We keep getting asked by small clay works for a flying wire cutter with its own handling table, and I'd like us to build one. It stands behind the customer's extruder, cuts the soft slab while the slab keeps moving, and supports the pieces on their way to the next station. It also has to pass loose blocks up to 250 mm high, uncut. Expect about ten a year, each built to order for one customer. It's a mid-priced machine, and the works' own fitter must be able to keep it running with ordinary spares.

The slab is 300 to 700 mm wide, up to 100 mm thick, and comes at 60 mm/s. I need up to 20 cuts a minute, with 1 kN of cutting force. Cut faces should be within 2 mm of square through the thickness. The wire picks up clay, so it has to start every cut clean. The headroom under the raised wire should be settable on site from 210 to 270 mm, and it must still cut right through at every setting. The bed carries 50 kg. The line's controller needs the slab's travel to half a millimetre. A stone or a jam mustn't wreck the drive.

The table surface is 780 mm off the floor, to match the line. Keep it within 2.6 m long, 1.2 m wide and 1.75 m high at any setting, and under 750 kg. Two people roll it back from the extruder for cleaning; in work, the line's hooks hold it by a 30 mm round bar, 625 mm off the floor. It lives in grit, crumbs and damp. The line has the fence, a cabinet with controller and safety relay and room for a drive, 400 V three-phase, 24 V DC and air at 6 bar. Put a stop button on our machine too.

The designer's answer:

## What a slab that never stops asks

Twenty cuts a minute leave 3 s for a cycle. In that time the wire must go down through the slab, come back up and be cleaned, while it travels at 60 mm/s. So there are two motions, a lift and a carriage, and their phase decides whether the cut is square.

Two servo axes could follow the slab, but each customer would then depend on a tuned motion controller, and a fault in mid-cut would leave the wire out of step. I put both motions on one timing shaft, with an eccentric for each. A friction clutch sits ahead of both. When it slips, the two stop together and keep their phase. The shaft turns at 140 degrees a second, 2.57 s a turn. A roller with an encoder starts each turn.

## Keeping step through the cut

With a lift of 314 mm, the wire is in a 100 mm slab for about half a turn, because it rises in its own kerf. A plain eccentric moves as a sine. Over that half turn it strays more than 4 mm from an even speed, even with its best throw of about 34 mm.

The carriage's strap is therefore a lever, as in a shaper. It rides on an eccentric of 42 mm throw, slides on a fixed fulcrum 153 mm above the shaft, and drives a fork with its tip, 304 mm from the eccentric's centre. A quarter turn from the middle, the tip has gone 304 x 42/158.7 - 42 = 38.5 mm. The slab goes 60 x 90/140 = 38.6 mm. The return is fast and falls where the wire is up.

## The wire and its depth

The wire is 2 mm spring steel, 798 mm between its eyes and set to 900 N. Under 1 kN from a 300 mm slab it pulls up to 3100 N, or 3100/3.14 = 990 MPa. It bows by 1000 x (0.798/4 - 0.30/8)/3100 = 0.052 m. So it must end well below the bed, and I take it 55 mm under, into slots of the bed's bars.

The two S355 rails that hold the wire act as springs. Each sees 3100 x 610/4 = 473 N m on a section of 39.5 x 20 mm, which is 180 MPa; I allow 200. Four iron shoes with PTFE-lined strips guide the frame on square bars.

## A lift that can be set

The lift's eccentric rocks an arm on the rocker shaft. A rod takes that to a 106 mm crank, and two 310 mm levers pull the wire frame down at both ends. A pin in a slot of the arm sets the stroke from 240 to 360 mm.

The slot is an arc of the rod's own length, 631 mm, about the crank pin with the wire down. Moving the pin then changes the top and leaves the bottom alone. With the wire down, the linkage moves it about 2.2 mm for each millimetre of the rod. A straight slot is easier to draw, but 34 mm from the pin's 314 mm setting it would shift the bottom by 34²/(2 x 631) x 2.2 = 2.0 mm, out of the 6.5 mm between shoes and buffers. A tension spring helps the levers back up.

## Torque from motor to wire

The wire also presses the shoes on their strips. With a friction of 0.12, the lift needs (1000 + 0.12 x 2 x 3100) N x 0.161 m = 281 N m where the 314 mm stroke falls fastest, and 317 N m at 360. The gearmotor gives 30 N m at 350 rpm. Flat belt (3.6:1) and gears (4:1) make that 432 N m before losses, and a 1:1 chain takes it to the clutch, which slips at 350 N m.

At that limit, in mid-stroke, a strap pulls 350/0.042 = 8.3 kN and the rocker carries 8.3 x 0.138 = 1.15 kN m. Two 14 x 9 keys of 90 mm take this to the slotted arm with 120 MPa, counted as one and a half keys because they never share evenly. A jammed carriage puts 14 to 15 kN on the fork. The timing shaft runs in 6210 bearings. With a rating of 35 kN, even one that bore a whole strap load of 6.7 kN would last (35/6.7)³ = 140 million turns.

## Bed, portal and grit

The portal and the slatted bed stand on one welded carriage, which runs on two hardened 30 mm rods, with bronze bushes, so bed and wire move together. Two tail rollers steady the run-out end. Every edge that faces the slab is bevelled or bent down. Between the deck and the first slat's lip about 260 mm lie open, and 305 with the carriage out. It isn't shown that a thin, soft slab crosses this without sagging below the lip, which reaches 10 mm down. A support that bridges the gap isn't in the model yet and must be added.

Bellows cover the rods at the infeed end, and channels cover them between the bushes. The run-out end has no bellows and lies under the closed part of the run-out plate. The bearings of the drive shafts and of the lift's strap are sealed, and sheet covers lie over gears, chain and clutch.

## Wiping the wire between cuts

An oiled felt, 20 mm wide, hangs from a rodless air cylinder above the wire. With 600 mm of stroke it would wipe only 620 mm of wire, so the cylinder has 700 + 20 = 720 mm and carries the felt past both edges of the widest slab. The raised wire enters a slit in the felt, which then sweeps across in 720/1200 = 0.6 s. If turns followed at once, the felt would have little more than 0.5 s, so the line's controller starts them at least 2.8 s apart. The whole beam is set by hand to follow the wire's top, and only with the wire down. Along the line it can be moved 185 mm either way. There screws on the top ties stop it, because from 191 mm on the felt's plate would meet a post at the end of its sweep.

## Making ten a year

Plates, arms and levers are laser blanks in S235 or S355, with seats bored or milled afterwards. Both side plates have the seats for their bearing flanges milled from one zero. The five drive shafts are turned and ground C45. Frames are welded from sawn bar, tube and laser blanks, and the bush blocks' seats are milled after welding, which would otherwise pull them out of line.

Only the large pulley and the gear wheel are sand-cast, in iron. Both part in the middle plane, with 3 degrees of draft and rounded windows. Bearings, chain, clutch, air parts and most bushes are standard sizes; only the wiper's cylinder, a catalogue type, is ordered by its stroke.

## Power, air and cables

Power comes in at a socket on the far plate, signals at a box beside the table. Hose and cables climb the far left post, with a spare loop for the beam's setting. The stop button's two contacts go straight to the safety relay, which also releases the wiper's air.

## Assembly and service

The shafts are built up on the bench and go in from the near side before the near plate closes the frame. The carriage is lowered in with its posts, its fork over the drive block, and only then are its guide blocks screwed tight. Slats, wire frame and wiper beam follow. Stroke pin, dial, belt and most of the linkage stay outside. Wire and felt go in last and come out first.

## Check against the brief

- **Rate:** met by the shaft's speed, 23 cuts a minute when turns follow at once; for the wiper's sake the controller keeps them to 21. At 20 a minute, 0.4 s is left for the motor to stop and start; that is to be tested.
- **Square within 2 mm:** by estimate within 1 mm at the 314 mm stroke and above, to be tested. Missed at the shortest stroke, where a 100 mm slab comes out about 4.6 mm off; slabs to 70 mm are good there. That stroke's headroom is 184 mm, below the brief's 210. At 210 mm the linkage brings the wire into the slab 97.4 degrees of shaft turn before its lowest point and out 96.2 after it. The slab goes 41.7 and 41.2 mm in those turns and the carriage 40.9 and 40.5, so the cut is off by up to 0.8 + 0.7 = 1.5 mm; to be tested with the motor under load. The 0.5 mm left is 0.6 % of the travel, so the controller must hold the motor's speed that closely by the timing encoder.
- **1 kN:** met by estimate at the 314 mm stroke, 281 of 350 N m with a friction of 0.12. The longest stroke asks 317, too near the limit for a guessed friction. At about 0.15 the clutch would slip there, so it is to be tested with grit on the bars; if it slips, the slot must end at 270 + 56 = 326 mm of stroke.
- **Cutting right through:** to be tested. 55 mm of depth against 52 mm of bow leaves 3 mm, and the stroke pin's play in its slot can take most of that. Before the test, half a turn of the stroke rod in its eye, which is 1 mm, must take the wire about 2.2 mm deeper.
- **Headroom:** met, 184 to 304 mm for the 210 to 270 asked.
- **250 mm blocks:** met in height from the 314 mm stroke up, with 258 mm under the wire and the wiper raised; not at short strokes. Missed for blocks shorter than about 2 x 260 = 520 mm, which would tip into the gap before the first slat until it is bridged.
- **Clean wire:** to be tested, up to the full 700 mm, as the felt's 720 mm of travel takes it past both edges. Its sweep needs 0.6 s. At the longest stroke it would have hardly more than 0.5 s if turns followed at once; starts 2.8 s apart add 0.2 s, and at 20 a minute the pause adds 0.4 s.
- **50 kg:** met for strength. On the tip of one run-out arm it gives 107 MPa, where S235 yields at 235, and a sag of 4 mm or more. If the next station can't take that step, which the buyer must tell us, the arms need ribs like the slats'.
- **Slab travel:** met in resolution, 279/1024 = 0.27 mm; slip to be tested, and each roller's true girth to be measured and set in the controller.
- **Jams:** met for motor, belt, gears and chain, which the clutch guards. Near the ends of the strokes the linkage can bear more than its mid-stroke loads before the clutch slips; those loads must be worked out for straps, keys and fork before release, and whatever is too weak made stronger. A stone may still break the wire.
- **Table height and hook bar:** met, 780 mm, and 30 mm at 625 mm.
- **Size:** met, 2.30 x 1.08 x 1.58 m with carriage out and beam raised, within 2.6 x 1.2 x 1.75 m.
- **Mass:** met by estimate, 620 kg, perhaps 50 more when weighed, under the 750 allowed.
- **Rolling:** to be tested. The wheels don't steer, and in work the hooks must hold it. Rolled back for cleaning, it stands off the hooks and could run away on a sloping floor, so the two infeed wheels have brakes: a star knob's M8 screw goes through the leg and presses on the wheel's side. Turned with 3 N m, it presses with 3/(0.2 x 0.008) = 1900 N. With a friction of 0.15, 35 mm from the axle of a wheel of 55 mm radius, that holds 1900 x 0.15 x 35/55 = 180 N, or 360 N for both. On a slope of 5 % the machine pulls with 670 x 9.81 x 0.05 = 330 N. That is too close to rely on, so it needs wheel chocks too, which aren't in the model yet. The knobs are reached over the wheels, with the machine stopped, and stay tight except while it is rolled, so they don't shake loose.
- **Grit and damp:** to be tested, for wear of strips, bushes and slide blocks, and for rust on the bright bars and rods, which only oil protects.
- **Ordinary spares:** met for bearings, chain and most bushes. The belt and the carriage strap's 150 mm liner are ordered to size, and wire, felt, the bronze slide blocks and the chain's rider are made to our drawing. Each machine therefore goes out with a set of these six, and with the drawings and order sizes by which the fitter can get more. The stroke of the wiper's cylinder stands on that list too.
- **Supplies and stop button:** met, once an inverter and the motor brake's 180 V DC supply are fitted in the line's cabinet.
- **Price:** not costed; the parts list has to be priced before the first offer.

design.py (build123d, millimetres) builds the pieces and their assembly, and ends with product, the parts list, where each made piece names the folder of its shop programs. Its other words: bodies: what moves as one, the first standing still; joins: how the copies of a body hold; joints: a tree, each at 0 in the pose drawn; after: joints that move first; holds_by: the pair that keeps a setting, or hand, or load; stops: copies that meet at the end of a range; loops: pins that close a linkage; couples: gears, screws, belts and cables; rolls: how it runs on the floor; springs: their two ends; cables: drawn only; order: each copy with the way it comes from, and how far; show: about six seconds of the product at work; along: threaded on before the wire is fixed; carries: the load of its use; yearly: how many are made in a year; spec: the ratings, loads, sizes and flows of such a product; drives: what moves each axis; tools: tool points with their payload. Part 1 of 5:

FILE: design.py
"""Flying wire cutter and handling table: one motor lifts the wire frame and moves the carriage in step."""
from math import acos, asin, atan2, cos, degrees, dist, pi, radians, sin, sqrt, tan

from build123d import *


# One turn of the timing shaft (21 a minute at most; the roller's encoder starts each) takes the wire 314 down, 55 below the bed, and the carriage 89 to and fro.
# While the wire is in a slab of up to 100 the carriage keeps step with its 60 mm/s within 1 mm, so the cut is square and the wire rises in its kerf. Loose blocks up to 250 high ride on the bed, with the wiper raised.
# The rated 1 kN, spread over 300 to 700, bows the wire 53 to 43 and pulls it to 3100 N (1000 MPa) at most; with the shoes' drag it asks 280 N m, and the clutch slips at 350.
# One pass of the wiper takes 0.6 s. Turns start at least 2.8 s apart, so that the wire lies 0.77 s in the slit of the felt.
# It has no guards of its own: it works inside the line's fence, hooked to the line by its coupling rod


def polar(centre, radius, angle):
    return centre[0] + radius * cos(radians(angle)), centre[1] + radius * sin(radians(angle))


def heading(a, b):
    return degrees(atan2(b[1] - a[1], b[0] - a[0]))


def meet(a, ra, b, rb):
    """The point ra from a and rb from b, left of the line from a to b."""
    span = dist(a, b)
    return polar(a, ra, heading(a, b) + degrees(acos((span**2 + ra**2 - rb**2) / (2 * span * ra))))


def ring_of(centre, diameter, count, first=0):
    return [polar(centre, diameter / 2, first + 360 * k / count) for k in range(count)]


# ---------------------------------------------------------------- standard sizes
O = (0, 0)
PITCH = {3: 0.5, 4: 0.7, 5: 0.8, 6: 1, 8: 1.25, 10: 1.5, 12: 1.75, 16: 2}
CLEAR = {3: 3.4, 4: 4.5, 5: 5.5, 6: 6.6, 8: 9, 10: 11, 12: 13.5, 16: 17.5}
SUNK = 2.24  # ISO 10642 head, in diameters
MOTOR_SEAT, END_SEAT, LEVER_SEAT, ARM_SEAT, MAIN_SEAT, INNER_SEAT, SHAFT_COLLAR = 25, 40, 45, 48, 50, 55, 62
KEY = {25: (8, 7, 4, 3.3), 40: (12, 8, 5, 3.3), 45: (14, 9, 5.5, 3.8), 48: (14, 9, 5.5, 3.8), 55: (16, 10, 6, 4.3)}  # DIN 6885: width, height, depth in shaft, in hub
BEARING = {6203: (17, 40, 12), 6205: (25, 52, 15), 6208: (40, 80, 18), 6210: (50, 90, 20), 61830: (150, 190, 20)}
TIGHT, PRESS, SLIP, PLAY = 0.01, 0.04, 0.03, 0.1  # k6 seat, pressed bush, spigot, running fit
FLOAT = 0.4  # behind each main bearing, whose outer ring slides in its H7 seat
EDGE = 0.8  # lead-in chamfer of turned pieces

# ---------------------------------------------------------------- shafts (x, z)
MOTOR, IDLER, PULLEY, TIMING, ROCKER, LEVER = (-930, 500), (-876, 360), (-566, 427), (0, 304), (-201, 302), (463, 396)
MODULE, PINION_TEETH, WHEEL_TEETH, BACKLASH = 4, 20, 80, 0.2
CHAIN_PITCH, CHAIN_ROLLER, SPROCKET_TEETH, CHAIN_SPAN = 19.05, 12.07, 34, 20  # ISO 606 12B-1
SPROCKET_R = CHAIN_PITCH / 2 / sin(pi / SPROCKET_TEETH)
CHAIN_SLACK = 0.6  # the shafts stand so much closer than the chain's pitches
CHAIN_CENTRES = CHAIN_SPAN * CHAIN_PITCH - CHAIN_SLACK
LAY = meet(PULLEY, MODULE * (PINION_TEETH + WHEEL_TEETH) / 2, TIMING, CHAIN_CENTRES)

# ---------------------------------------------------------------- chassis
PLATE, OUTER = 10, 200
INNER = OUTER - PLATE
TOP, BELLY = 597, 198
SPIGOT, FLANGE = 100, 10
FLANGE_D = {"small": (156, 128), "timing": (228, 196), "lever": (210, 180)}  # outside, screw circle
SEATS = [(PULLEY, "small"), (ROCKER, "small"), (LEVER, "lever")]
NEAR_SEATS, FAR_SEATS = SEATS + [(TIMING, "timing")], SEATS + [(TIMING, "small"), (LAY, "small")]
LEG_PIVOTS, LEG, LEG_T, WHEEL_D, WHEEL_W = [(-560, 172), (395, 172)], 364, 12, 110, 45
LEG_ANGLE = degrees(asin((LEG_PIVOTS[0][1] - WHEEL_D / 2) / LEG))
LEG_TOP, LEG_SCREWS, LEG_BAR = [(-60, 92), (LEG + 30, 30)], [(45, 55), (-42, 40)], (150, 12)
LEG_BRAKE = (LEG - 34, -8)  # here a knob's screw presses on the wheel's side; only the infeed legs have one
WEB_T, WEB_L, AXLE_D, JOURNAL = 3, 350, 30, 25
WHEEL_Y, WHEEL_BUSH, WHEEL_BUSH_L = INNER + 2, 28, 40
SPRING_ROOT, SPRING_ARM, SPRING_SLOPE, SPRING_ARM_T = (610, 342), 357, -27, 20
SPRING_BOLTS = (35, 90)
ANCHOR = polar(SPRING_ROOT, SPRING_ARM, SPRING_SLOPE)
TRIP, TRIP_Y, TRIP_ARM = (685, 501), 440, 120
TIES = [(-682, 476), polar(SPRING_ROOT, SPRING_BOLTS[0], SPRING_SLOPE), TRIP]
TIE_D, TIE_SPIGOT, STAY_D = 40, 25, 25
STAYS = [(-512, 522), (-420, 579)]
BOSS, BOSS_L, GUARD_STUD, GUARD_STUD_L = (-353, 263), 50, (-855, 490), 85
WINDOW = [(221, 342, 20), (222, 268, 20), (412, 246, 14), (412, 284, 14), (305, 342, 40)]
BOX_STAYS, BOX_BOLTS = [(-1045, 540), (-1007, 397)], [(-868, 566), (-846, 416)]
BOX_TOP, COUPLING_ROD, BAR_D = 574, (-920, 625), 30
MOTOR_SPIGOT, MOTOR_CIRCLE = 80, 100  # IEC 60072 B14 flange FT100 with four M6
MOTOR_DROP, MOTOR_D, MOTOR_L, MOTOR_ROOM = 20, 158, 470, 166  # gear head, motor, brake and fan; the fan stands out through the vent plate
MOTOR_AXIS = (MOTOR[0], MOTOR[1] - MOTOR_DROP)
PATCH, PEEP_HOLE, SEAM = ((-342, -172), 544), (-357, 512), 0.3
COVER_T, COVER_SEAM, COVER_SCREWS, CLUTCH_COVER_SCREWS, BOX_COVER_SCREWS = 2, -150, (-780, -460, -180), (-120, 130), (-1055, -975)
TENSION_PIVOT, TENSION_R, TENSION_ANGLE, TENSION_T = (-790, 310), 85, 35, 12
TENSION_CLAMP, TENSION_SWING = polar(TENSION_PIVOT, TENSION_R, TENSION_ANGLE), (-15, 38)  # from slack, for laying the belt on, to 2 % of stretch
TENSION_Y = OUTER + 21  # the arm stands on spacers, and swings clear of the motor plate and its screws
INLET, INLET_SCREWS, GROMMET, GROMMET_D, REGULATOR, REGULATOR_SCREWS = (-700, 545), (70, 40), (-795, 545), 20, (-240, 530), (-28, 28)
EARTH, LOOP_CLIP, RUN_CLIP, CLIP_TAB = (-590, 545), (-95, 545), (-440, 520), 18

# ---------------------------------------------------------------- belt, gears and chain; lanes are measured from the middle toward the near side
BELT_Y, BELT_W, BELT_T = 270, 40, 4
SMALL_D, LARGE_D, IDLER_D, RIM_W = 106, 392, 104, 44
LARGE_HUB, WHEEL_HUB, WHEEL_FACE, PINION_FACE = 60, 56, 40, 46
GEAR_LANE, CHAIN_LANE = -140, -75
SPROCKET_T, SPROCKET_L, HUB_L, INNER_HUB_L, ARM_T = 11, 60, 72, 90, 20
MESH = heading(PULLEY, LAY)
PULLEY_TURN, LAY_TURN = MESH, MESH + 180 + 180 / WHEEL_TEETH
CHAIN_TURN = heading(LAY, TIMING) + 90
CHAIN_BOW = sqrt((CHAIN_SPAN * CHAIN_PITCH / 2)**2 - ((CHAIN_CENTRES - CHAIN_SLACK) / 2)**2)
RIDER_D, RIDER_W, RIDER_SLOT = 60, 24, (8, -60)  # the rider presses the slack run down; its slot takes up 2 % of wear
RIDER = polar(polar(LAY, (CHAIN_CENTRES - CHAIN_SLACK) / 2, CHAIN_TURN - 90), SPROCKET_R - CHAIN_BOW + 8 + RIDER_D / 2, CHAIN_TURN)
OILERS = [(-240, -CHAIN_LANE), (-255, -GEAR_LANE - 10)]  # they drip on the chain and the gear wheel
FIRST_WINDOW, PULLEY_PIN = 14, (72, 40)

# ---------------------------------------------------------------- lift linkage
THROW, STRAP, ROCKER_ARM, ECCENTRIC_D, LINER_D = 42, 130, 138, BEARING[61830][0], 155
LINER_PLAY = 0.06  # an f7 journal in the H9 bore of an ISO 3547 wrapped bush
LIFT_PHASE, CARRIAGE_PHASE = -42, 90  # of the throws, with the wire at its highest and the carriage halfway back; the shaft turns clockwise
LEAD = CARRIAGE_PHASE - LIFT_PHASE
TIMING_TURN = LIFT_PHASE + LEAD / 2  # the keys lie midway between the two throws
ECCENTRIC, CARRIAGE_ECCENTRIC = polar(TIMING, THROW, LIFT_PHASE), polar(TIMING, THROW, CARRIAGE_PHASE)
ROCKER_PIN = meet(ROCKER, ROCKER_ARM, ECCENTRIC, STRAP)
ROCKER_TURN = heading(ROCKER, ROCKER_PIN)
SLOT_R, SLOT_ANGLE, CRANK_R, CRANK_ANGLE, LEVER_R, LEVER_TURN = 190, 63, 106, 60, 310, 160
FINGER_R, FINGER_ANGLE = 190, -31
SLOT_PIN, CRANK_PIN, LEVER_PIN = polar(ROCKER, SLOT_R, SLOT_ANGLE), polar(LEVER, CRANK_R, CRANK_ANGLE), polar(LEVER, LEVER_R, LEVER_TURN)
FINGER = polar(LEVER, FINGER_R, FINGER_ANGLE)
# The slot is an arc of the stroke rod's length about the crank pin with the wire down, so the wire ends equally deep at every stroke.
STROKE_ROD_L = dist(SLOT_PIN, CRANK_PIN)
ARM_SWING = heading(ROCKER, meet(ROCKER, ROCKER_ARM, TIMING, THROW + STRAP)) - ROCKER_TURN
LOW_SLOT_PIN = polar(ROCKER, SLOT_R, SLOT_ANGLE + ARM_SWING)
LOW_CRANK_PIN = meet(LOW_SLOT_PIN, STROKE_ROD_L, LEVER, CRANK_R)
SLOT_NORMAL = heading(LOW_CRANK_PIN, LOW_SLOT_PIN) - ARM_SWING
SLOT_CENTRE = polar(polar(O, SLOT_R, SLOT_ANGLE), -STROKE_ROD_L, SLOT_NORMAL)
SLOT_ENDS = (3.1, -1.75)  # angles along that arc from the pin; the ends stop it at strokes of 240 and 360
TIP_WINDOW_ENDS, RECESS_ENDS = (-5, -7), (11, -12.5)  # a web parts the window from the slot; the nut's recess runs out at the arm's tip
ARM_CURVE, ARM_NORMAL, ARM_TIP = 590, 140, -10.1  # the arm's outline: radius, direction at the pin, and the angle of its tip from there
ARM_CENTRE = polar(polar(O, SLOT_R, SLOT_ANGLE), -ARM_CURVE, ARM_NORMAL)
SLOT_W, RECESS_W, RECESS, SLOTTED_T, LEVER_T, SECTOR_T = 17, 36, 10, 25, 20, 8
ROD_D, EYE_T, EYE_R, EYE_NECK, PIN_D, BUSH_D = 25, 25, 24, 42, 25, 30
# The pin in the slot sets the stroke; wiper and sensor follow it from 240 to 360. It is set with the wire down, where the slot lies square to the rod and nothing can fall.
LONG_NECK, ROD_THREAD, ROD_ENGAGED = 70, 55, 28  # 12 either way: the stroke rod sets the wire's depth, the far push rod its level
ROD_SPIGOT, DOWEL_D, DOWEL_L, DOWEL_CIRCLE, HUB_FLAT = 12, 6, 30, 58, 3  # they place and clock eyes and hubs for welding
WELD_BEVEL = 5  # on the rods' shoulders; the butt weld to the eye fills it flush
BUSH_L, PIN_HEAD, CRANK_Y = 30, 6, 231
PIN_L = BUSH_L + 2 * PLAY
EYE_GAP = (PIN_L - EYE_T) / 2
ROD_Y = CRANK_Y + ARM_T + EYE_GAP
SLOTTED_Y = CRANK_Y + ARM_T + PIN_L + 3
SECTOR_SCREWS = (75, 170)
SPRING_Y, SPRING_PIN_D, BALANCE_D, BALANCE_WIRE, BALANCE_COILS, BALANCE_FREE = 320, 24, 50, 5.6, 46, 340
CLUTCH_HUB, CLUTCH_BACK, CHEEK = 50, 42, 5
CARRIAGE_LANE, STRAP_LANE = CHAIN_LANE - CLUTCH_BACK - PIN_L, CHAIN_LANE + CLUTCH_HUB + PIN_L  # the eccentrics' cheeks, on either side of the clutch
LIFT_LANE = STRAP_LANE - BEARING[61830][2] / 2
ROCKER_LANE = LIFT_LANE + PIN_L / 2
# The carriage's strap is a lever that slides on a fixed fulcrum, as in a shaper: its tip goes forward at an even speed and comes back fast.
# It, its pins and the carriage's fork bear the 14 kN that the clutch passes when the carriage is jammed
FULCRUM_RISE, CARRIAGE_STRAP, SLIDE_W, SLIDE_L, SLIDE_CORNER = 153, 304, 40, 35, 5
FULCRUM_D, FULCRUM_T, FULCRUM_CIRCLE = 140, 12, 112
FULCRUM, CARRIAGE_PIN = polar(TIMING, FULCRUM_RISE, CARRIAGE_PHASE), polar(CARRIAGE_ECCENTRIC, CARRIAGE_STRAP, CARRIAGE_PHASE)
TIP_LANE = CARRIAGE_LANE + EYE_GAP + EYE_T
FORK_LANE = TIP_LANE + (PIN_L - ARM_T) / 2

# ---------------------------------------------------------------- carriage and bed
GUIDE_Y, GUIDE_Z, GUIDE_D, GUIDE_BUSH, GUIDE_BUSH_L = 180, 652, 30, 38, 50
BLOCKS, BLOCK_L, BLOCK_LIP, BLOCK_SCREW_Z, BLOCK_SCREWS = (-304, 772), 54, 564, 579, (-16, 16)
BLOCK_IN, BLOCK_OUT, BLOCK_TOP = 150, 222, 677
BUSH_BLOCKS, BUSH_BLOCK, BUSH_BLOCK_L, BUSH_SCREWS = (-42, 630), 60, 40, (-22, 22)
PAD, PAD_L = 1, 84  # the bush blocks' seats are milled so deep into the welded frame
BEAM_X, BEAM_Z, BEAM_H, BEAM_Y, BEAM_T = (-81, 897), GUIDE_Z + BUSH_BLOCK / 2 - PAD, 50, 355, 15
CROSS_W, CROSS_T, CROSS_OFFSET = 60, 20, 10
CARRIAGE_TIES, CARRIAGE_TIE_Z, CARRIAGE_TIE_D = (746, 878), 700, 20
TRACK_X, TRACK_Z, TRACK_H, TRACK_T, TRACK_SCREWS, TRACK_SLOT = (590, 965), 523, 40, 25, (660, 828), 13  # the slot's play sets its height
FOLLOWER_D, FOLLOWER_W, FOLLOWER_STUD, FOLLOWER_THREAD = 35, 18, 32.5, 17  # KR35, M16 x 1.5
TAIL_ROLLER, TAIL_Y, TAIL_T = (874, TRACK_Z + TRACK_H + FOLLOWER_D / 2), OUTER + TRACK_T + 1, 15
BED, SLAT_T, SLAT_W, NARROW_W = 780, 6, 80, 55
ENTRY_SLAT, SLATS, NARROW_SLAT, RUN_OUT, RUN_OUT_CLAMPS, FORK = -42, (272, 360, 456), 118, (515, 920, 1180), (560, 862), 158
RIBBED = (ENTRY_SLAT, *SLATS, NARROW_SLAT)
CLAMPS = (*RIBBED, *RUN_OUT_CLAMPS)
LIP_X, LIP_L, LIP_ANGLE, RAMP_ANGLE, RAMP_LAND = -14, 24, 22, 20, 2  # the slab's nose rides up the first slat's lip, 10 deep, and the bevels of all other edges that face it
WIRE_GAP, WIRE_GAP_Z, BEAM_HOLES = 10, 712, (455, 562)  # the wire dips into slots of the slat bars and side beams
SLAT_BAR_Z, SLAT_BAR_T, SLAT_BAR_SCREWS, SLAT_BAR_SCREW_Z = (712, 760), 12, (77, 293, 498, 815), 722
CLAMP_Y, CLAMP_L, CLAMP_W, CLAMP_Z, CLAMP_SCREW_Z = BEAM_Y - SLAT_BAR_T / 2, 25, 34, 734, 746
RIB_W, RIB_H, RIB_SCREWS = 12, 20, (-240, 0, 240)
CARRIAGE_CLIP, POST_CLIP = (-66, 707), (17, 1180)

# ---------------------------------------------------------------- portal, wire frame and wiper
CUT_X, POST_X, POST, POST_WALL, POST_Z = 316, 319, 40, 4, (650, 1345)  # POST_X: from the cut to a post's outer face
POST_Y = BEAM_Y + BEAM_T
BAR, BAR_Y, BAR_FOOT, BAR_SCREWS = 25, 398.5, 598, (790, 1265)
SLEEVE_D = 14  # the bars' screws clamp through tubes welded into the posts
GUARD_W, GUARD_H, GUARD_T, GUARD_Z, GUARD_STUDS = 60, 40, 3, (815, 1342), (988, 1266)  # the shoes leave and enter the guards at each stroke, with room to turn as the rails bend
FOOT, FOOT_SCREW_Z, BUFFER_T = (48, 10, 22), 609, 5  # the shoes meet the buffers 6 below the stroke, with the wire 5 above the floor of its slots
END_TIE_T, TIE_Y, TOP_TIE, TOP_TIE_L, TOP_TIE_SCREW = 12, 416, (20, 22), 722, 337
SHOE_Z, SHOE_L, SHOE_W, SHOE_D, SHOE_WALL, SHOE_SCREWS, SHOE_SCREW_X = 1031, 170, 60, 43, 6, (957, 1023, 1089), 305
STRIP_T = 1.5  # the wire pulls the shoes on to their wear strips
RAIL_Y, RAIL_T, RAIL_SLOT, RAIL_SLOT_X, YOKE_T, YOKE_WEB = 422, 20, 10.5, 280, 20, 15
YOKE_PIN, WIRE_Z, WIRE_D, WIRE_NECK, WIRE_SLEEVE = (CUT_X, 1000), 1039, 2, 10, 52
YOKE_RIB, YOKE_PAD, YOKE_FILLET = 6, 28, 12
YOKE_Y = RAIL_Y + RAIL_T
PUSH_Y = YOKE_Y + YOKE_T
LEVER_Y = PUSH_Y - LEVER_T
SENSOR_X, SENSOR_Z, SENSOR_HOLES = 14, 1100, (-80, -40, 0, 40)  # one hole for each length of stroke
BARREL, BARREL_Z, BARREL_Y, WIPER_Y, SLIDER_H = 66, 1098, 510, 360, 22  # the felt passes both edges of a slab of 700
STEM_Y, STEM_D, STEM_TOP, STEM_FOOT, STEM_CIRCLE = 392, 18, 1455, 30, 54
HOLDER_L, HOLDER_IN, HOLDER_OUT, HOLDER_Z, KNOB_Z = 40, 372, 434, (1316, 1376), 1329
BEAM_STOP = 210  # screws on the top ties stop the holders before the wiper plate can meet a post
WIPER_T, WIPER_SCREWS, OIL_CUP_X, FELT_H, FELT_W = 15, (-22, 22), -52, 60, 20
VALVE_Y, VALVE_Z, VALVE_SCREWS, SHIELD_Y, SHIELD_SCREWS, SHIELD_T = 300, 1145, (-30, 30), 440, (-22, 22), 3

# ---------------------------------------------------------------- infeed table and terminal box
TABLE_Y, TABLE_T, TABLE_TOP, TABLE_X = 393, 12, 774, (-700, -345)
TABLE_SHAFTS, TABLE_BARS, TABLE_BAR, TABLE_BAR_SCREW_Z = [(-836, 645), (-358, 618)], (-690, -358), (20, 60), 724
ROLLER, ROLLER_D, ROLLER_WALL, ROLLER_L, ROLLER_ARM_T = (-750, 736.5), 88.9, 4, 700, 15
ROLLER_ARM_SCREWS, CAP_CIRCLE, CAP_T = [(-620, 722), (-668, 728)], 57, 4
TABLE_OUT, TABLE_HOLE = TABLE_Y + TABLE_T, (-453, 700)
CAP_Y = TABLE_OUT + ROLLER_ARM_T
DECK_Y, DECK_SCREW_Y, TABLE_RAIL_T, TABLE_RAIL_SCREWS = 355, 320, 6, (-665, -558, -477, -360)
ENTRY_X, ENTRY_TIE, ENTRY_BAR_X, ENTRY_BAR, ENTRY_T, ENTRY_Y = (-905, -783), (-848, 698), -842, 24, 5, 300
BOX_X, BOX_Y, BOX_L, BOX_W, BOX_H, BOX_T = -696, 425, 228, 80, 64, 2
SHELF_X, SHELF_T = (-856, -546), 15
SHELF_Z = TABLE_TOP + TABLE_RAIL_T
BOX_Z = SHELF_Z + SHELF_T
PILLARS, SPLASH_T, SPLASH_SCREWS = [(-100, -20), (100, 0)], 6, (-30, 30)
PORT_Z, STOP_X, SOCKET_X, GLANDS = 36, -82, -38, (-4, 22, 48, 74)
BOARD, BOARD_X, BOARD_HOLES, STANDOFF = (130, 56, 2), 18, (120, 46), 10
FIELD_TERMINALS, CONTROL_TERMINAL, TERMINAL_Y = (-23, 0, 22, 43), 14, 20

# ---------------------------------------------------------------- turned outlines: where each starts, then (diameter, up to) along its axis
SEAT_6210, SEAT_END = OUTER - BEARING[6210][2], OUTER + 2  # beyond a bearing's seat the shaft is thinner, so that the bearing slides up to it
PULLEY_SHAFT = (-OUTER, [(END_SEAT + TIGHT, GEAR_LANE + PINION_FACE / 2), (INNER_SEAT, SEAT_6210), (MAIN_SEAT + TIGHT, SEAT_END), (MAIN_SEAT - 2, BELT_Y - LARGE_HUB / 2), (END_SEAT + TIGHT, BELT_Y + LARGE_HUB / 2 - 1)])
LAYSHAFT = (-OUTER, [(MAIN_SEAT + TIGHT, -SEAT_6210), (INNER_SEAT + TIGHT, GEAR_LANE + WHEEL_HUB / 2), (SHAFT_COLLAR, CHAIN_LANE - SPROCKET_T / 2), (INNER_SEAT + TIGHT, SEAT_6210 - PLATE), (MAIN_SEAT + TIGHT, INNER)])
DIAL_Y, DIAL_L, HAND_HUB_L, ENCODER_L = 214, 30, 48, 40
TIMING_SHAFT = (-OUTER - FLANGE - ENCODER_L, [(12, -OUTER), (MAIN_SEAT + TIGHT, -SEAT_6210), (INNER_SEAT + TIGHT, STRAP_LANE + CHEEK), (SHAFT_COLLAR, STRAP_LANE + CHEEK + 20), (INNER_SEAT, SEAT_6210),
                                             (MAIN_SEAT + TIGHT, SEAT_END), (MAIN_SEAT - 2, DIAL_Y), (END_SEAT + TIGHT, DIAL_Y + DIAL_L + HAND_HUB_L - 1)])
ROCKER_SHAFT = (-OUTER, [(MAIN_SEAT + TIGHT, -SEAT_6210), (INNER_SEAT, ROCKER_LANE - 20), (SHAFT_COLLAR, ROCKER_LANE), (INNER_SEAT + TIGHT, SEAT_6210), (MAIN_SEAT + TIGHT, SEAT_END), (ARM_SEAT + TIGHT, SLOTTED_Y + SLOTTED_T)])
LEVER_SHAFT = (-LEVER_Y, [(LEVER_SEAT + TIGHT, -SEAT_END), (MAIN_SEAT + TIGHT, -SEAT_6210), (INNER_SEAT, SEAT_6210), (MAIN_SEAT + TIGHT, SEAT_END),
                          (ARM_SEAT + TIGHT, CRANK_Y + ARM_T + HUB_L + 2), (LEVER_SEAT + TIGHT, LEVER_Y)])
# keyways: seat diameter, middle, length; those on an ARM_SEAT are two, opposite each other
PULLEY_KEYS = [(END_SEAT, GEAR_LANE - 6, 45), (END_SEAT, BELT_Y, 45)]
LAY_KEYS = [(INNER_SEAT, GEAR_LANE, 40), (INNER_SEAT, CHAIN_LANE + (SPROCKET_L - SPROCKET_T) / 2, 56)]
TIMING_KEYS = [(INNER_SEAT, (CARRIAGE_LANE + STRAP_LANE) / 2, 160), (END_SEAT, DIAL_Y + 38, 63)]
ROCKER_KEYS = [(INNER_SEAT, ROCKER_LANE + (ARM_T + INNER_HUB_L) / 2, 100), (ARM_SEAT, SLOTTED_Y + (SLOTTED_T - HUB_L) / 2, 90)]
LEVER_KEYS = [(LEVER_SEAT, LEVER_Y - HUB_L / 2, 63), (LEVER_SEAT, HUB_L / 2 - LEVER_Y, 63), (ARM_SEAT, CRANK_Y + ARM_T + (HUB_L - SLOTTED_T) / 2, 90)]


# ================================================================ features
def outline(*corners):
    """A polygon; a third number rounds that corner."""
    with BuildSketch() as sketch:
        Polygon(*[c[:2] for c in corners], align=None)
        for corner in corners:
            if len(corner) > 2:
                fillet(sketch.vertices().sort_by_distance((*corner[:2], 0))[0], corner[2])
    return sketch.sketch


def link(a, ra, b, rb):
    """Two rounds and their tangents."""
    side, along = degrees(acos((ra - rb) / dist(a, b))), heading(a, b)
    with BuildSketch() as sketch:
        with BuildLine():
            ThreePointArc(*[polar(a, ra, along + t) for t in (side, 180, -side)])
            Line(polar(a, ra, along - side), polar(b, rb, along - side))
            ThreePointArc(*[polar(b, rb, along + t) for t in (-side, 0, side)])
            Line(polar(b, rb, along + side), polar(a, ra, along + side))
        make_face()
    return sketch.sketch


def curved_slot(centre, radius, first, last, width):
    with BuildSketch() as sketch:
        SlotArc(Edge.make_three_point_arc(*[polar(centre, radius, a) for a in (first, (first + last) / 2, last)]), width)
    return sketch.sketch


def skin(start, steps, inside=False):
    """(radius, z) along a stepped diameter, with every outer edge chamfered."""
    way, points, z = (1 if inside else -1), [], start
    for k, (d, end) in enumerate(steps):
        for at, other, inward in ((z, k - 1, 1), (end, k + 1, -1)):
            drop = way * (steps[other][0] - d) / 2 if 0 <= other < len(steps) else 2 * EDGE
            size = EDGE if drop >= 2 * EDGE else drop / 3
            points += [(d / 2 + way * size, at), (d / 2, at + inward * size)][::inward] if drop > 0 else [(d / 2, at)]
        z = end
    return points


def turned(start, steps, bore=()):
    """The half section of a turned piece, with a stepped bore right through."""
    core = skin(start, bore, inside=True) if bore else [(0, start), (0, steps[-1][1])]
    return half_section(*skin(start, steps), *core[::-1])


def half_section(*corners):
    return Plane.XZ * outline(*corners)


def holes(places, d, depth, facing=(0, 0, 1)):
    """Holes into a face that looks along facing; places with two numbers lie on top of a plate of that depth."""
    with Locations(*[Plane((*p, depth)[:3], z_dir=facing) for p in places]):
        Cylinder(d / 2, depth, align=(Align.CENTER, Align.CENTER, Align.MAX), mode=Mode.SUBTRACT)


def tapped(places, size, depth, facing=(0, 0, 1)):
    """Blind threads, with the core hole three pitches deeper."""
    holes(places, size, depth, facing)
    holes(places, round(size - PITCH[size] + 0.01, 1), depth + 3 * PITCH[size], facing)


def countersunk(places, size, depth):
    with Locations(*[(*p, depth) for p in places]):
        CounterSinkHole(CLEAR[size] / 2, SUNK * size / 2, depth, 90)


def tapped_ends(start, end, size, depth):
    tapped([(0, 0, end)], size, depth)
    tapped([(0, 0, start)], size, depth, (0, 0, -1))


def block(x, y, z, mode=Mode.ADD):
    """A box between the given limits."""
    with Locations((min(x), min(y), min(z))):
        Box(abs(x[1] - x[0]), abs(y[1] - y[0]), abs(z[1] - z[0]), align=(Align.MIN,) * 3, mode=mode)


def round_at(place, d, length, facing=(0, 0, 1)):
    with Locations(Plane(place, z_dir=facing)):
        Cylinder(d / 2, length, align=(Align.CENTER, Align.CENTER, Align.MIN))


def hub_keyway(d, start, end):
    width, _, _, depth = KEY[d]
    block((-d / 2 - depth if d == ARM_SEAT else 0, d / 2 + depth), (-width / 2, width / 2), (start, end), Mode.SUBTRACT)


def shaft_keyways(keys):
    for d, middle, length in keys:
        width, height, depth, _ = KEY[d]
        for side in (Plane.YZ, -Plane.YZ)[:1 + (d == ARM_SEAT)]:
            with BuildSketch(side.offset(d / 2 - depth).shift_origin(side.z_dir * (d / 2 - depth) + (0, 0, middle))) as slot:
                SlotOverall(length, width, rotation=90)
            extrude(slot.sketch, height, mode=Mode.SUBTRACT)


def spigot_hole(hub_shape, angle):
    """It takes a hub's spigot, whose flat looks along angle."""
    radius = hub_shape[1][0][0] / 2 + PLAY
    with BuildSketch() as sketch:
        Circle(radius)
        with Locations(polar(O, radius - HUB_FLAT, angle)):
            Rectangle(radius, 2 * radius, rotation=angle, align=(Align.MIN, Align.CENTER), mode=Mode.SUBTRACT)
    return sketch.sketch


def slide_slot(first, last, stock=0):
    """Along x, for a slide block whose middle goes from first to last."""
    with BuildSketch() as sketch:
        with Locations(((first + last) / 2, 0)):
            RectangleRounded(last - first + SLIDE_L + 2 * (SLIDE_CORNER + 0.5 - stock), SLIDE_W + PLAY - 2 * stock, SLIDE_CORNER + 0.5 - stock)
    return sketch.sketch


def ramp(x, half, thick):
    """The bevel along the edge at x that faces the slab."""
    run = (thick - RAMP_LAND) / tan(radians(RAMP_ANGLE))
    extrude(Plane.XZ * outline((x, RAMP_LAND), (x + run, thick), (x, thick)), half, both=True, mode=Mode.SUBTRACT)


def channel(width, height, wall):
    """Its back lies on y = 0, and its legs point to +y."""
    half = width / 2
    return outline((-half, 0), (half, 0), (half, height), (half - wall, height), (half - wall, wall), (wall - half, wall), (wall - half, height), (-half, height))


def folded(width, left, right, wall):
    """A sheet folded to a U or an L with an inner radius of one thickness: outside sizes, its floor on y = 0."""
    half = width / 2
    first = [(wall - half, wall, wall), (wall - half, left), (-half, left), (-half, 0, 2 * wall)] if left else [(-half, wall), (-half, 0)]
    return outline(*first, (half, 0, 2 * wall), (half, right), (half - wall, right), (half - wall, wall, wall))


def gear_outline(teeth):
    """Involute teeth of 20 degrees with the root that a hob leaves; a tooth stands on +x."""
    pitch, angle, tip_r = MODULE * teeth / 2, radians(20), 0.25 * MODULE
    base, depth = pitch * cos(angle), 1.25 * MODULE - tip_r
    half = (pi * MODULE / 2 - BACKLASH) / 2
    corner = half + depth * tan(angle) + tip_r / cos(angle)

    def cut(normal, deep, across):  # where a point of the hob touches the wheel
        x, y = pitch - deep, -deep / tan(normal)
        return sqrt(x * x + y * y), degrees(atan2(y, x) + (across - y) / pitch)

    def flank(r):
        t = acos(base / r)
        return r, degrees(half / pitch + tan(angle) - angle - tan(t) + t)

    root = [cut(n, depth + tip_r * sin(n), corner - tip_r * cos(n)) for n in map(radians, (90, 40, 20))]
    side = [flank(root[-1][0] + (pitch + MODULE - root[-1][0]) * f) for f in ((0.5, 1) if teeth > 40 else (0.15, 0.4, 0.7, 1))]
    run = root + side
    tooth = [(r, -a) for r, a in run] + [(pitch + MODULE, 0)] + run[::-1] + [(root[0][0], 180 / teeth)]
    points = [polar(O, r, a + 360 * k / teeth) for k in range(teeth) for r, a in tooth]
    return arcs_through(points)


def arcs_through(points):
    """A closed outline of arcs; every second point is the middle of one."""
    points = points + points[:1]
    return Face(Wire([Edge.make_three_point_arc(*points[k:k + 3]) for k in range(0, len(points) - 1, 2)]))


def sprocket_outline(turn):
    """A gap lies at the angle turn."""
    seat, step, points = CHAIN_ROLLER / 2 + 0.2, 360 / SPROCKET_TEETH, []
    for k in range(SPROCKET_TEETH):
        at = turn + k * step
        roller = polar(O, SPROCKET_R, at)
        points += [polar(roller, seat, at + a) for a in (-118, 180, 118)]
        points += [polar(O, SPROCKET_R + r, at + step * f) for r, f in ((1.5, 0.345), (5.5, 0.43), (5.7, 0.5), (5.5, 0.57), (1.5, 0.655))]
    return arcs_through(points)


def belt_outline(lift):
    """The belt's line, lift above its inner face: round both pulleys, and over the idler with its back."""
    wheels = [(PULLEY, LARGE_D / 2 + lift), (MOTOR, SMALL_D / 2 + lift), (IDLER, lift - BELT_T - IDLER_D / 2)]
    runs = list(zip(wheels, wheels[1:] + wheels[:1]))
    normals = [heading(a, b) - degrees(acos((ra - rb) / dist(a, b))) for (a, ra), (b, rb) in runs]
    with BuildSketch() as sketch:
        with BuildLine():
            for k, ((a, ra), (b, rb)) in enumerate(runs):
                wrap = (normals[k] - normals[k - 1]) % 360 - 360 * (ra < 0)
                ThreePointArc(*[polar(a, ra, normals[k - 1] + wrap * f) for f in (0, 0.5, 1)])
                Line(polar(a, ra, normals[k]), polar(b, rb, normals[k]))
        make_face()
    return sketch.sketch


def leg_point(side, point):
    """A point of a leg in the machine's x and z; side 0 is the infeed end."""
    x, z = polar(O, dist(O, point), heading(O, point) - LEG_ANGLE)
    return LEG_PIVOTS[side][0] + (x if side else -x), LEG_PIVOTS[side][1] + z


def flange_screws(seats):
    return [p for centre, kind in seats for p in ring_of(centre, FLANGE_D[kind][1], 4, 0 if kind == "timing" else 45)]


def corners_of(centre, size):
    return [(centre[0] + a * size[0] / 2, centre[1] + b * size[1] / 2) for a in (-1, 1) for b in (-1, 1)]


# ================================================================ chassis
BLOCK_HOLES = [(x + s, BLOCK_SCREW_Z) for x in BLOCKS for s in BLOCK_SCREWS]
TRACK_HOLES = [(x, TRACK_Z + TRACK_H / 2 - 4) for x in TRACK_SCREWS]
LEG_LOCKS = [leg_point(side, point) for side in (0, 1) for point in LEG_SCREWS]
SPRING_BOLT = polar(SPRING_ROOT, SPRING_BOLTS[1], SPRING_SLOPE)
FULCRUM_HOLES = ring_of(FULCRUM, FULCRUM_CIRCLE, 4, 45)
PATCH_SEAM = [(PATCH[0][0], PATCH[1]), (PATCH[0][1], PATCH[1]), (PATCH[0][1], TOP)]


def side_plate(seats):
    """What both side plates share, drawn in the machine's x and z."""
    (left, left_z), (right, right_z) = TABLE_SHAFTS
    with BuildPart() as plate:
        with BuildSketch():
            add(outline((-888, 555, 10), (-856, 505, 30), (-868, 394, 12), (-812, 390, 10), (-812, 300, 25), (-665, 205), (-592, 130, 45), (-431, 176, 15),
                        (-415, BELLY, 15), (184, BELLY, 40), (396, 131, 70), (661, 224, 10), (714, 290, 10), (722, 484, 10), (846, 484, 6), (846, 565), (805, TOP),
                        (right + 25, TOP), (right + 25, right_z + 27, 24), (right - 26, right_z + 27, 24), (right - 26, TOP, 5), (left + 28, TOP, 8),
                        (left + 28, left_z + 28, 27), (left - 28, left_z + 28, 27), (left - 28, 615, 10), (-888, 595, 10)))
            with Locations(TIMING):
                Circle(FLANGE_D["timing"][0] / 2 + 1)
            add(outline(*WINDOW), mode=Mode.SUBTRACT)
        extrude(amount=PLATE)
        holes([PULLEY, LAY, TIMING, ROCKER, LEVER], SPIGOT, PLATE)
        holes(TIES + LEG_PIVOTS, TIE_SPIGOT, PLATE)
        holes(TABLE_SHAFTS, BAR_D + 0.3, PLATE)
        holes(STAYS, CLEAR[10], PLATE)
        holes(flange_screws(seats) + BOX_BOLTS + TRACK_HOLES + LEG_LOCKS, 10, PLATE)
        holes(BLOCK_HOLES, 8, PLATE)
        tapped([(x, TOP, PLATE / 2) for x in COVER_SCREWS + CLUTCH_COVER_SCREWS], 5, 10, (0, 1, 0))
    return plate.part


def make_near_plate():
    with BuildPart() as plate:
        add(side_plate(NEAR_SEATS))
        holes([TENSION_PIVOT, TENSION_CLAMP, SPRING_BOLT, BOSS], 10, PLATE)
        holes([PEEP_HOLE], 6, PLATE)
        for (x0, z0), (x1, z1) in zip(PATCH_SEAM, PATCH_SEAM[1:]):
            block((x0 - SEAM / 2, x1 + SEAM / 2), (z0 - SEAM / 2, z1 + SEAM / 2), (PLATE - SEAM, PLATE), Mode.SUBTRACT)
    return plate.part


def make_far_plate():
    with BuildPart() as plate:
        add(side_plate(FAR_SEATS))
        with BuildSketch():
            add(link(MOTOR_AXIS, MOTOR_ROOM / 2, (MOTOR_AXIS[0] - MOTOR_ROOM, MOTOR_AXIS[1]), MOTOR_ROOM / 2))
            add(link(polar(RIDER, RIDER_SLOT[0], CHAIN_TURN), CLEAR[12] / 2, polar(RIDER, RIDER_SLOT[1], CHAIN_TURN), CLEAR[12] / 2))
        extrude(amount=PLATE, mode=Mode.SUBTRACT)
        holes([FULCRUM], TIE_SPIGOT, PLATE)
        holes(FULCRUM_HOLES, CLEAR[10], PLATE)
        holes([GROMMET], GROMMET_D, PLATE)
        holes(corners_of(INLET, INLET_SCREWS) + [(REGULATOR[0] + s, REGULATOR[1]) for s in REGULATOR_SCREWS] + [(x, z + CLIP_TAB) for x, z in (LOOP_CLIP, RUN_CLIP)], 5, PLATE)
        holes([EARTH], 6, PLATE)
    return plate.part


CROSS_TIE = (1 - OUTER, [(TIE_SPIGOT - SLIP, -INNER), (TIE_D, INNER), (TIE_SPIGOT - SLIP, OUTER - 1)])


def make_cross_tie():
    with BuildPart() as tie:
        revolve(turned(*CROSS_TIE))
        tapped_ends(1 - OUTER, OUTER - 1, 12, 26)
    return tie.part


def tapped_bar(d, half, size=10):
    with BuildPart() as bar:
        Cylinder(d / 2, 2 * half)
        tapped_ends(-half, half, size, 2.2 * size)
    return bar.part


def plain_bar(d, length):
    with BuildPart() as bar:
        Cylinder(d / 2, length)
    return bar.part


def make_stay():
    return tapped_bar(STAY_D, INNER)


def make_box_stay():
    return tapped_bar(STAY_D, OUTER)


def make_leg():
    with BuildPart() as leg:
        extrude(outline((-60, -36, 20), (LEG + 30, -29, 28), (*LEG_TOP[1], 28), (*LEG_TOP[0], 20)), LEG_T)
        holes([O], TIE_D + 0.3, LEG_T)
        holes([(LEG, 0), LEG_BAR], AXLE_D + 0.3, LEG_T)
        holes(LEG_SCREWS, CLEAR[10], LEG_T)
        holes([LEG_BRAKE], 8, LEG_T)
    return leg.part


def make_leg_web():
    with BuildPart() as web:
        block((0, WEB_L), (LEG_T - INNER, INNER - LEG_T), (0, WEB_T))
    return web.part


def make_long_leg_bar():
    return plain_bar(AXLE_D, 2 * INNER + 70)


def make_short_leg_bar():
    return plain_bar(AXLE_D, 2 * INNER)


AXLE_END = WHEEL_Y + WHEEL_W + 0.5
AXLE_Y = INNER - LEG_T
AXLE = (0, [(AXLE_D, WHEEL_Y - 0.5 - AXLE_Y), (JOURNAL - PLAY / 2, AXLE_END - AXLE_Y)])
WHEEL = (0, [(WHEEL_D, WHEEL_W)], [(WHEEL_BUSH, WHEEL_W)])


def make_axle():
    with BuildPart() as axle:
        revolve(turned(*AXLE))
        tapped([(0, 0, AXLE_END - AXLE_Y)], 10, 22)
    return axle.part


def plain_turned(shape):
    with BuildPart() as piece:
        revolve(turned(*shape))
    return piece.part


def make_wheel():
    return plain_turned(WHEEL)


def box_plate():
    x, z = COUPLING_ROD
    with BuildPart() as plate:
        extrude(outline((-1074, BOX_TOP, 4), (-1023, 374, 8), (-799, 402, 4), (-846, 592, 4), (x + 26, 592, 6), (x + 26, z + 26, 25), (x - 26, z + 26, 25), (x - 26, BOX_TOP, 4)), PLATE)
        holes(BOX_STAYS + BOX_BOLTS, CLEAR[10], PLATE)
        holes([COUPLING_ROD], BAR_D + 0.3, PLATE)
        tapped([(at, BOX_TOP, PLATE / 2) for at in BOX_COVER_SCREWS], 5, 10, (0, 1, 0))
    return plate.part


def make_motor_plate():
    with BuildPart() as plate:
        add(box_plate())
        holes([MOTOR], MOTOR_SPIGOT, PLATE)
        holes(ring_of(MOTOR, MOTOR_CIRCLE, 4, 45), CLEAR[6], PLATE)
        holes([GUARD_STUD], CLEAR[10], PLATE)
    return plate.part


def make_vent_plate():
    with BuildPart() as plate:
        add(box_plate())
        holes([MOTOR_AXIS], MOTOR_ROOM, PLATE)
    return plate.part


def make_box_cover():
    wide, narrow, step = OUTER + PLATE, INNER - 1, COUPLING_ROD[0] - 32
    with BuildPart() as cover:
        extrude(outline((-1076, -wide, 3), (step, -wide, 3), (step, -narrow, 2), (-800, -narrow, 3), (-800, narrow, 3), (step, narrow, 2), (step, wide, 3), (-1076, wide, 3)), COVER_T)
        holes([(x, s * (OUTER + PLATE / 2)) for x in BOX_COVER_SCREWS for s in (-1, 1)], CLEAR[5], COVER_T)
    return cover.part


def make_gear_cover():
    with BuildPart() as cover:
        with BuildSketch():
            add(outline((-798, -OUTER, 3), (COVER_SEAM, -OUTER, 3), (COVER_SEAM, OUTER, 3), (-798, OUTER, 3)))
            with Locations((-334, -OUTER), (-334, OUTER)):
                RectangleRounded(120, 2 * (OUTER - BLOCK_IN + 2), 4, mode=Mode.SUBTRACT)
        extrude(amount=COVER_T)
        holes([(x, s * (OUTER - PLATE / 2)) for x in COVER_SCREWS for s in (-1, 1)], CLEAR[5], COVER_T)
        holes(OILERS, CLEAR[8], COVER_T)
    return cover.part


def make_clutch_cover():
    """It keeps crumbs off the clutch, the chain and the lift's strap; the carriage's strap and fork run in its notch."""
    first, last, root, sides = COVER_SEAM + 1, 170, -128, (-TIP_LANE - PIN_L - PIN_HEAD - 2, 4 - CARRIAGE_LANE)
    with BuildPart() as cover:
        extrude(outline((first, -OUTER, 3), (last, -OUTER, 3), (last, sides[0], 3), (root, sides[0], 4), (root, sides[1], 4), (last, sides[1], 3), (last, OUTER, 3), (first, OUTER, 3)), COVER_T)
        holes([(x, s * (OUTER - PLATE / 2)) for x in CLUTCH_COVER_SCREWS for s in (-1, 1)], CLEAR[5], COVER_T)
    return cover.part


def make_coupling_rod():
    return plain_bar(BAR_D, 770)


GUARD_BOSS = (0, [(56, BOSS_L)], [(CLEAR[10], BOSS_L)])
STUD = (-9, [(CLEAR[10] - 0.2, 0), (22, GUARD_STUD_L)])
TRIP_SHAFT = (-22, [(12, 0), (BAR_D, TRIP_Y - OUTER)])


def make_guard_boss():
    return plain_turned(GUARD_BOSS)


def stud(shape):
    """Its first step is a thread, with a DIN 76 relief under the shoulder."""
    size = shape[1][0][0]
    root, width = relief(size)
    with BuildPart() as piece:
        revolve(turned(*shape))
        revolve(half_section((root / 2, -width), (size / 2, -width), (size / 2, 0), (root / 2, 0)), mode=Mode.SUBTRACT)
    return piece.part


def relief(size):
    return {12: (9.4, 3), 16: (13, 3)}[size]


def make_guard_stud():
    return plain_turned(STUD)


def make_trip_shaft():
    with BuildPart() as shaft:
        add(stud(TRIP_SHAFT))
        tapped([(0, 0, TRIP_Y - OUTER)], 10, 22)
    return shaft.part


def make_trip_arm():
    with BuildPart() as arm:
        extrude(link(O, 17, (0, TRIP_ARM), 12), 8)
        holes([O, (0, TRIP_ARM)], CLEAR[10], 8)
    return arm.part


def track_slot():
    (first, z), (last, _) = TRACK_HOLES
    return link((first - 25, z), TRACK_SLOT / 2, (last + 40, z), TRACK_SLOT / 2)


def make_track():
    with BuildPart() as track:
        block(TRACK_X, (TRACK_Z, TRACK_Z + TRACK_H), (0, TRACK_T))
        extrude(track_slot(), TRACK_T, mode=Mode.SUBTRACT)
    return track.part


# ================================================================ bearing flanges
def flange_shape(kind, bearing, way_out=None):
    """z = 0 is the side plate's outer face; the bearing's pocket opens inward."""
    d, outside, width = BEARING[bearing]
    outside, free = outside + 2 * TIGHT, d + 16  # H7
    bore = [(outside, FLOAT), (free, 2), (way_out, FLANGE)] if way_out else [(outside, FLOAT), (free, FLANGE)]
    return -width, [(SPIGOT - PLAY, 0), (FLANGE_D[kind][0], FLANGE)], bore


SMALL_FLANGE, PINION_FLANGE, ENCODER_FLANGE = flange_shape("small", 6210), flange_shape("small", 6208), flange_shape("small", 6210, 20)
TIMING_FLANGE, LEVER_FLANGE = flange_shape("timing", 6210), flange_shape("lever", 6210)
CARTRIDGE = (-PLATE - BEARING[6210][2], [(120, -PLATE), (SPIGOT + 0.08, 0)])  # s6
CARTRIDGE_POCKET = [(BEARING[6210][1] + 2 * TIGHT, FLOAT - PLATE), (66, 3 - PLATE)]


def flange(kind, shape):
    with BuildPart() as piece:
        revolve(turned(*shape))
        countersunk(flange_screws([(O, kind)]), 10, FLANGE)
    return piece.part


def make_small_flange():
    return flange("small", SMALL_FLANGE)


def make_pinion_flange():
    return flange("small", PINION_FLANGE)


def make_lever_flange():
    return flange("lever", LEVER_FLANGE)


def make_timing_flange():
    with BuildPart() as piece:
        add(flange("timing", TIMING_FLANGE))
        holes(ring_of(O, FLANGE_D["timing"][1], 2, 135), 10, FLANGE)  # jacking threads
    return piece.part


def make_encoder_flange():
    with BuildPart() as piece:
        add(flange("small", ENCODER_FLANGE))
        holes(ring_of(O, CAP_CIRCLE, 3), 5, FLANGE)
    return piece.part


def make_cartridge():
    start, steps = CARTRIDGE
    with BuildPart() as piece:
        revolve(half_section(*skin(start, steps), (0, 0), (0, CARTRIDGE_POCKET[-1][1]), *pocket(start, CARTRIDGE_POCKET)[::-1]))
    return piece.part


def pocket(start, steps):
    """(radius, z) along a blind stepped bore."""
    return skin(start, steps, inside=True)[:-2] + [(steps[-1][0] / 2, steps[-1][1])]


# ================================================================ shafts and what they carry
def shaft(shape, keys, threads=()):
    """threads: the ends (1 near, -1 far) that take an M12 screw."""
    with BuildPart() as piece:
        revolve(turned(*shape))
        shaft_keyways(keys)
        for way in threads:
            tapped([(0, 0, shape[1][-1][1] if way > 0 else shape[0])], 12, 28, (0, 0, way))
    return piece.part


def make_pulley_shaft():
    return shaft(PULLEY_SHAFT, PULLEY_KEYS, [1])


def make_layshaft():
    return shaft(LAYSHAFT, LAY_KEYS)


def make_timing_shaft():
    return shaft(TIMING_SHAFT, TIMING_KEYS, [1])


def make_rocker_shaft():
    return shaft(ROCKER_SHAFT, ROCKER_KEYS, [1])


def make_lever_shaft():
    return shaft(LEVER_SHAFT, LEVER_KEYS, [1, -1])


DRAFT, PULLEY_WEB = 3, 12

WHEEL_D_TIP = MODULE * (WHEEL_TEETH + 2)
# cast wheels: rim (outside, inside, width), web, hub (diameter, length), windows (inner and outer radius, spoke width, corner, first angle)
PULLEY_CASTING = ((LARGE_D, 366, RIM_W), PULLEY_WEB, (84, LARGE_HUB), (92, 164, 46, 17, FIRST_WINDOW - PULLEY_TURN))
GEAR_CASTING = ((WHEEL_D_TIP, 284, WHEEL_FACE), 14, (92, WHEEL_HUB), (68, 124, 34, 13, 30))


def cast_wheel(rim, web, hub, windows, stock=0):
    """Parted in its middle plane; stock stands on the rim's outside and the hub's faces."""
    (outside, inside, width), (hub_d, length), (first, last, spoke, corner, turn) = rim, hub, windows
    lean, side, end = tan(radians(DRAFT)), width / 2, length / 2 + stock
    upper = [(0, end), (hub_d / 2 - lean * (end - web / 2), end), (hub_d / 2, web / 2, 8), (inside / 2, web / 2, 6), (inside / 2 + lean * (side - web / 2), side, 2), (outside / 2 + stock, side)]
    crown = [(outside / 2 + stock + lean * side, 0)] if stock else []

    def window(grow):
        near, far, half = first - grow, last + grow, spoke / 2 - grow
        open_at = lambda r: 30 - degrees(asin(half / r))
        with BuildSketch() as sketch:
            with BuildLine():
                rim_arc = ThreePointArc(*[polar(O, far, a * open_at(far)) for a in (-1, 0, 1)])
                Polyline(rim_arc @ 1, (near, near * tan(pi / 6) - half / cos(pi / 6)), (near, half / cos(pi / 6) - near * tan(pi / 6)), rim_arc @ 0)
            make_face()
            fillet(sketch.vertices(), corner + grow)
        return sketch.sketch.face()

    with BuildPart() as wheel:
        revolve(half_section(*upper, *crown, *[(p[0], -p[1], *p[2:]) for p in upper[::-1]]))
        waist, mouth = window(0), window(lean * web)
        opening = Solid.make_loft([(Pos(0, 0, z) * face).outer_wire() for z, face in ((-web, mouth), (0, waist), (web, mouth))], ruled=True)
        with PolarLocations(0, 6, turn):
            add(opening, mode=Mode.SUBTRACT)
    return wheel.part


def keyed_bore(d, start, end):
    revolve(half_section((0, start), *skin(start, [(d, end)], inside=True), (0, end)), mode=Mode.SUBTRACT)
    hub_keyway(d, start, end)


def make_spoked_pulley():
    with BuildPart() as pulley:
        add(cast_wheel(*PULLEY_CASTING))
        keyed_bore(END_SEAT, -LARGE_HUB / 2, LARGE_HUB / 2)
        holes([(*polar(O, PULLEY_PIN[0], PULLEY_PIN[1] - PULLEY_TURN), PULLEY_WEB / 2)], 8, PULLEY_WEB)
    return pulley.part


def cut_teeth(teeth, start, end):
    gaps = Face(Wire.make_circle(MODULE * (teeth + 4) / 2), [gear_outline(teeth).outer_wire()])
    extrude(Pos(0, 0, start) * gaps, end - start, dir=(0, 0, 1), mode=Mode.SUBTRACT, clean=False)


def make_gear_wheel():
    rim, *rest = GEAR_CASTING
    with BuildPart() as wheel:
        add(cast_wheel((rim[0] + 1, *rim[1:]), *rest))
        keyed_bore(INNER_SEAT, -WHEEL_HUB / 2, WHEEL_HUB / 2)
        cut_teeth(WHEEL_TEETH, -WHEEL_HUB / 2, WHEEL_HUB / 2)
    return wheel.part


PINION_START = BEARING[6208][2] - OUTER - GEAR_LANE
PINION = (PINION_START, [(50, -PINION_FACE / 2), (MODULE * (PINION_TEETH + 2), PINION_FACE / 2)], [(END_SEAT, PINION_FACE / 2)])


def make_pinion():
    with BuildPart() as pinion:
        revolve(turned(*PINION))
        hub_keyway(END_SEAT, PINION_START, PINION_FACE / 2)
        cut_teeth(PINION_TEETH, -PINION_FACE, PINION_FACE)
    return pinion.part


HUB = (0, [(72, HUB_L)], [(LEVER_SEAT, HUB_L)])
LONG_HUB = (-SLOTTED_T, [(64, 0), (72, HUB_L)], [(ARM_SEAT, HUB_L)])
INNER_HUB = (-ARM_T, [(74, 0), (84, INNER_HUB_L)], [(INNER_SEAT, INNER_HUB_L)])
DOWELS = ring_of(O, DOWEL_CIRCLE, 2, 90)


def hub(shape):
    """What lies below z = 0 is a spigot, with a flat toward -y."""
    start, steps, [(bore, length)] = shape
    spigot, outside = steps[0][0], steps[-1][0]
    with BuildPart() as piece:
        revolve(turned(*shape))
        hub_keyway(bore, start, length)
        holes([(0, outside / 2, length / 2)], 8, outside / 2, (0, 1, 0))
        if start:
            block((-spigot, spigot), (-spigot, HUB_FLAT - spigot / 2), (start, 0), Mode.SUBTRACT)
    return piece.part


def make_hub():
    with BuildPart() as piece:
        add(hub(HUB))
        holes([(*p, HUB_L) for p in DOWELS], DOWEL_D, DOWEL_L - LEVER_T + 3)
    return piece.part


def make_long_hub():
    return hub(LONG_HUB)


def make_inner_hub():
    return hub(INNER_HUB)


ECCENTRIC_DISC, CARRIAGE_DISC = [(-CHEEK, [(160, 0), (ECCENTRIC_D + fit, PIN_L)]) for fit in (2 * TIGHT, -LINER_PLAY)]  # k6 in the lift's ball bearing, f7 in the carriage's liner
ECCENTRIC_THROW = polar(O, THROW, LEAD / 2)
ECCENTRIC_CLAMPS = [polar(ECCENTRIC_THROW, 50, LEAD / 2 + a) for a in (-70, 70)]  # they hold it down for boring


def eccentric(shape):
    with BuildPart() as disc:
        with Locations(ECCENTRIC_THROW):
            add(plain_turned(shape))
        keyed_bore(INNER_SEAT, -CHEEK, PIN_L)
        holes([(*p, PIN_L) for p in ECCENTRIC_CLAMPS], CLEAR[8], PIN_L + CHEEK)
    return disc.part


def make_eccentric():  # the lift's; it sits turned over on the shaft
    return eccentric(ECCENTRIC_DISC)


def make_carriage_eccentric():
    return eccentric(CARRIAGE_DISC)


def spacer_shape(start, end_play):
    """It fills the shaft from a hub to the bearing."""
    length = SEAT_6210 - start - end_play
    return 0, [(SHAFT_COLLAR, length)], [(INNER_SEAT + PLAY, length)]


SPACERS_AT = (CHEEK - CARRIAGE_LANE, WHEEL_HUB / 2 - GEAR_LANE)
CLUTCH_SPACER, GEAR_SPACER = map(spacer_shape, SPACERS_AT, (3 * PLAY, PLAY))


def make_clutch_spacer():
    return plain_turned(CLUTCH_SPACER)


def make_gear_spacer():
    return plain_turned(GEAR_SPACER)


STRAP_SEAT = BEARING[61830][1] - 3 * TIGHT  # N7
STRAP_CLAMPS, LEVER_CLAMPS = [(104, -42), (104, 42)], [(100, -36), (100, 36), (255, 0)]  # they hold the straps down for boring
FULCRUM_SLOT = (FULCRUM_RISE - THROW, FULCRUM_RISE + THROW)


def make_strap():
    with BuildPart() as strap:
        extrude(link(O, STRAP_SEAT / 2 + 16, (STRAP, 0), EYE_R + 5), EYE_T)
        holes([O], STRAP_SEAT, EYE_T)
        holes([(STRAP, 0)], BUSH_D, EYE_T)
        holes(STRAP_CLAMPS, CLEAR[8], EYE_T)
    return strap.part


def make_carriage_strap():
    half, shoulder = SLIDE_W / 2 + 30, FULCRUM_SLOT[1] + SLIDE_L
    with BuildPart() as strap:
        with BuildSketch():
            Circle(LINER_D / 2 + 13)
            add(outline((0, -half - 8), (shoulder, -half, 60), (CARRIAGE_STRAP + 22, -22, 20), (CARRIAGE_STRAP + 22, 22, 20), (shoulder, half, 60), (0, half + 8)))
            fillet([v for v in vertices() if 0 < v.X < FULCRUM_SLOT[0]], 30)
            add(slide_slot(*FULCRUM_SLOT), mode=Mode.SUBTRACT)
        extrude(amount=EYE_T)
        holes([O], LINER_D, EYE_T)
        holes([(CARRIAGE_STRAP, 0)], 16, EYE_T)
        holes(LEVER_CLAMPS, CLEAR[8], EYE_T)
    return strap.part


FULCRUM_FLANGE = (1 - PLATE, [(TIE_SPIGOT - SLIP, 0), (FULCRUM_D, FULCRUM_T), (44, INNER + CARRIAGE_LANE)])


def make_fulcrum():
    with BuildPart() as piece:
        revolve(turned(*FULCRUM_FLANGE))
        tapped([(0, 0, INNER + CARRIAGE_LANE)], 16, 23)
        holes(ring_of(O, FULCRUM_CIRCLE, 4, 45), 10, FULCRUM_T)
    return piece.part


def make_slide_block():
    with BuildPart() as piece:
        block((-SLIDE_L / 2, SLIDE_L / 2), (-SLIDE_W / 2, SLIDE_W / 2), (0, BUSH_L))
        holes([O], PIN_D, BUSH_L)
    return piece.part


RIDER_Y = CHAIN_LANE - RIDER_W / 2
RIDER_POST = (0, [(40, INNER + RIDER_Y), (PIN_D - PLAY, INNER + RIDER_Y + RIDER_W)])
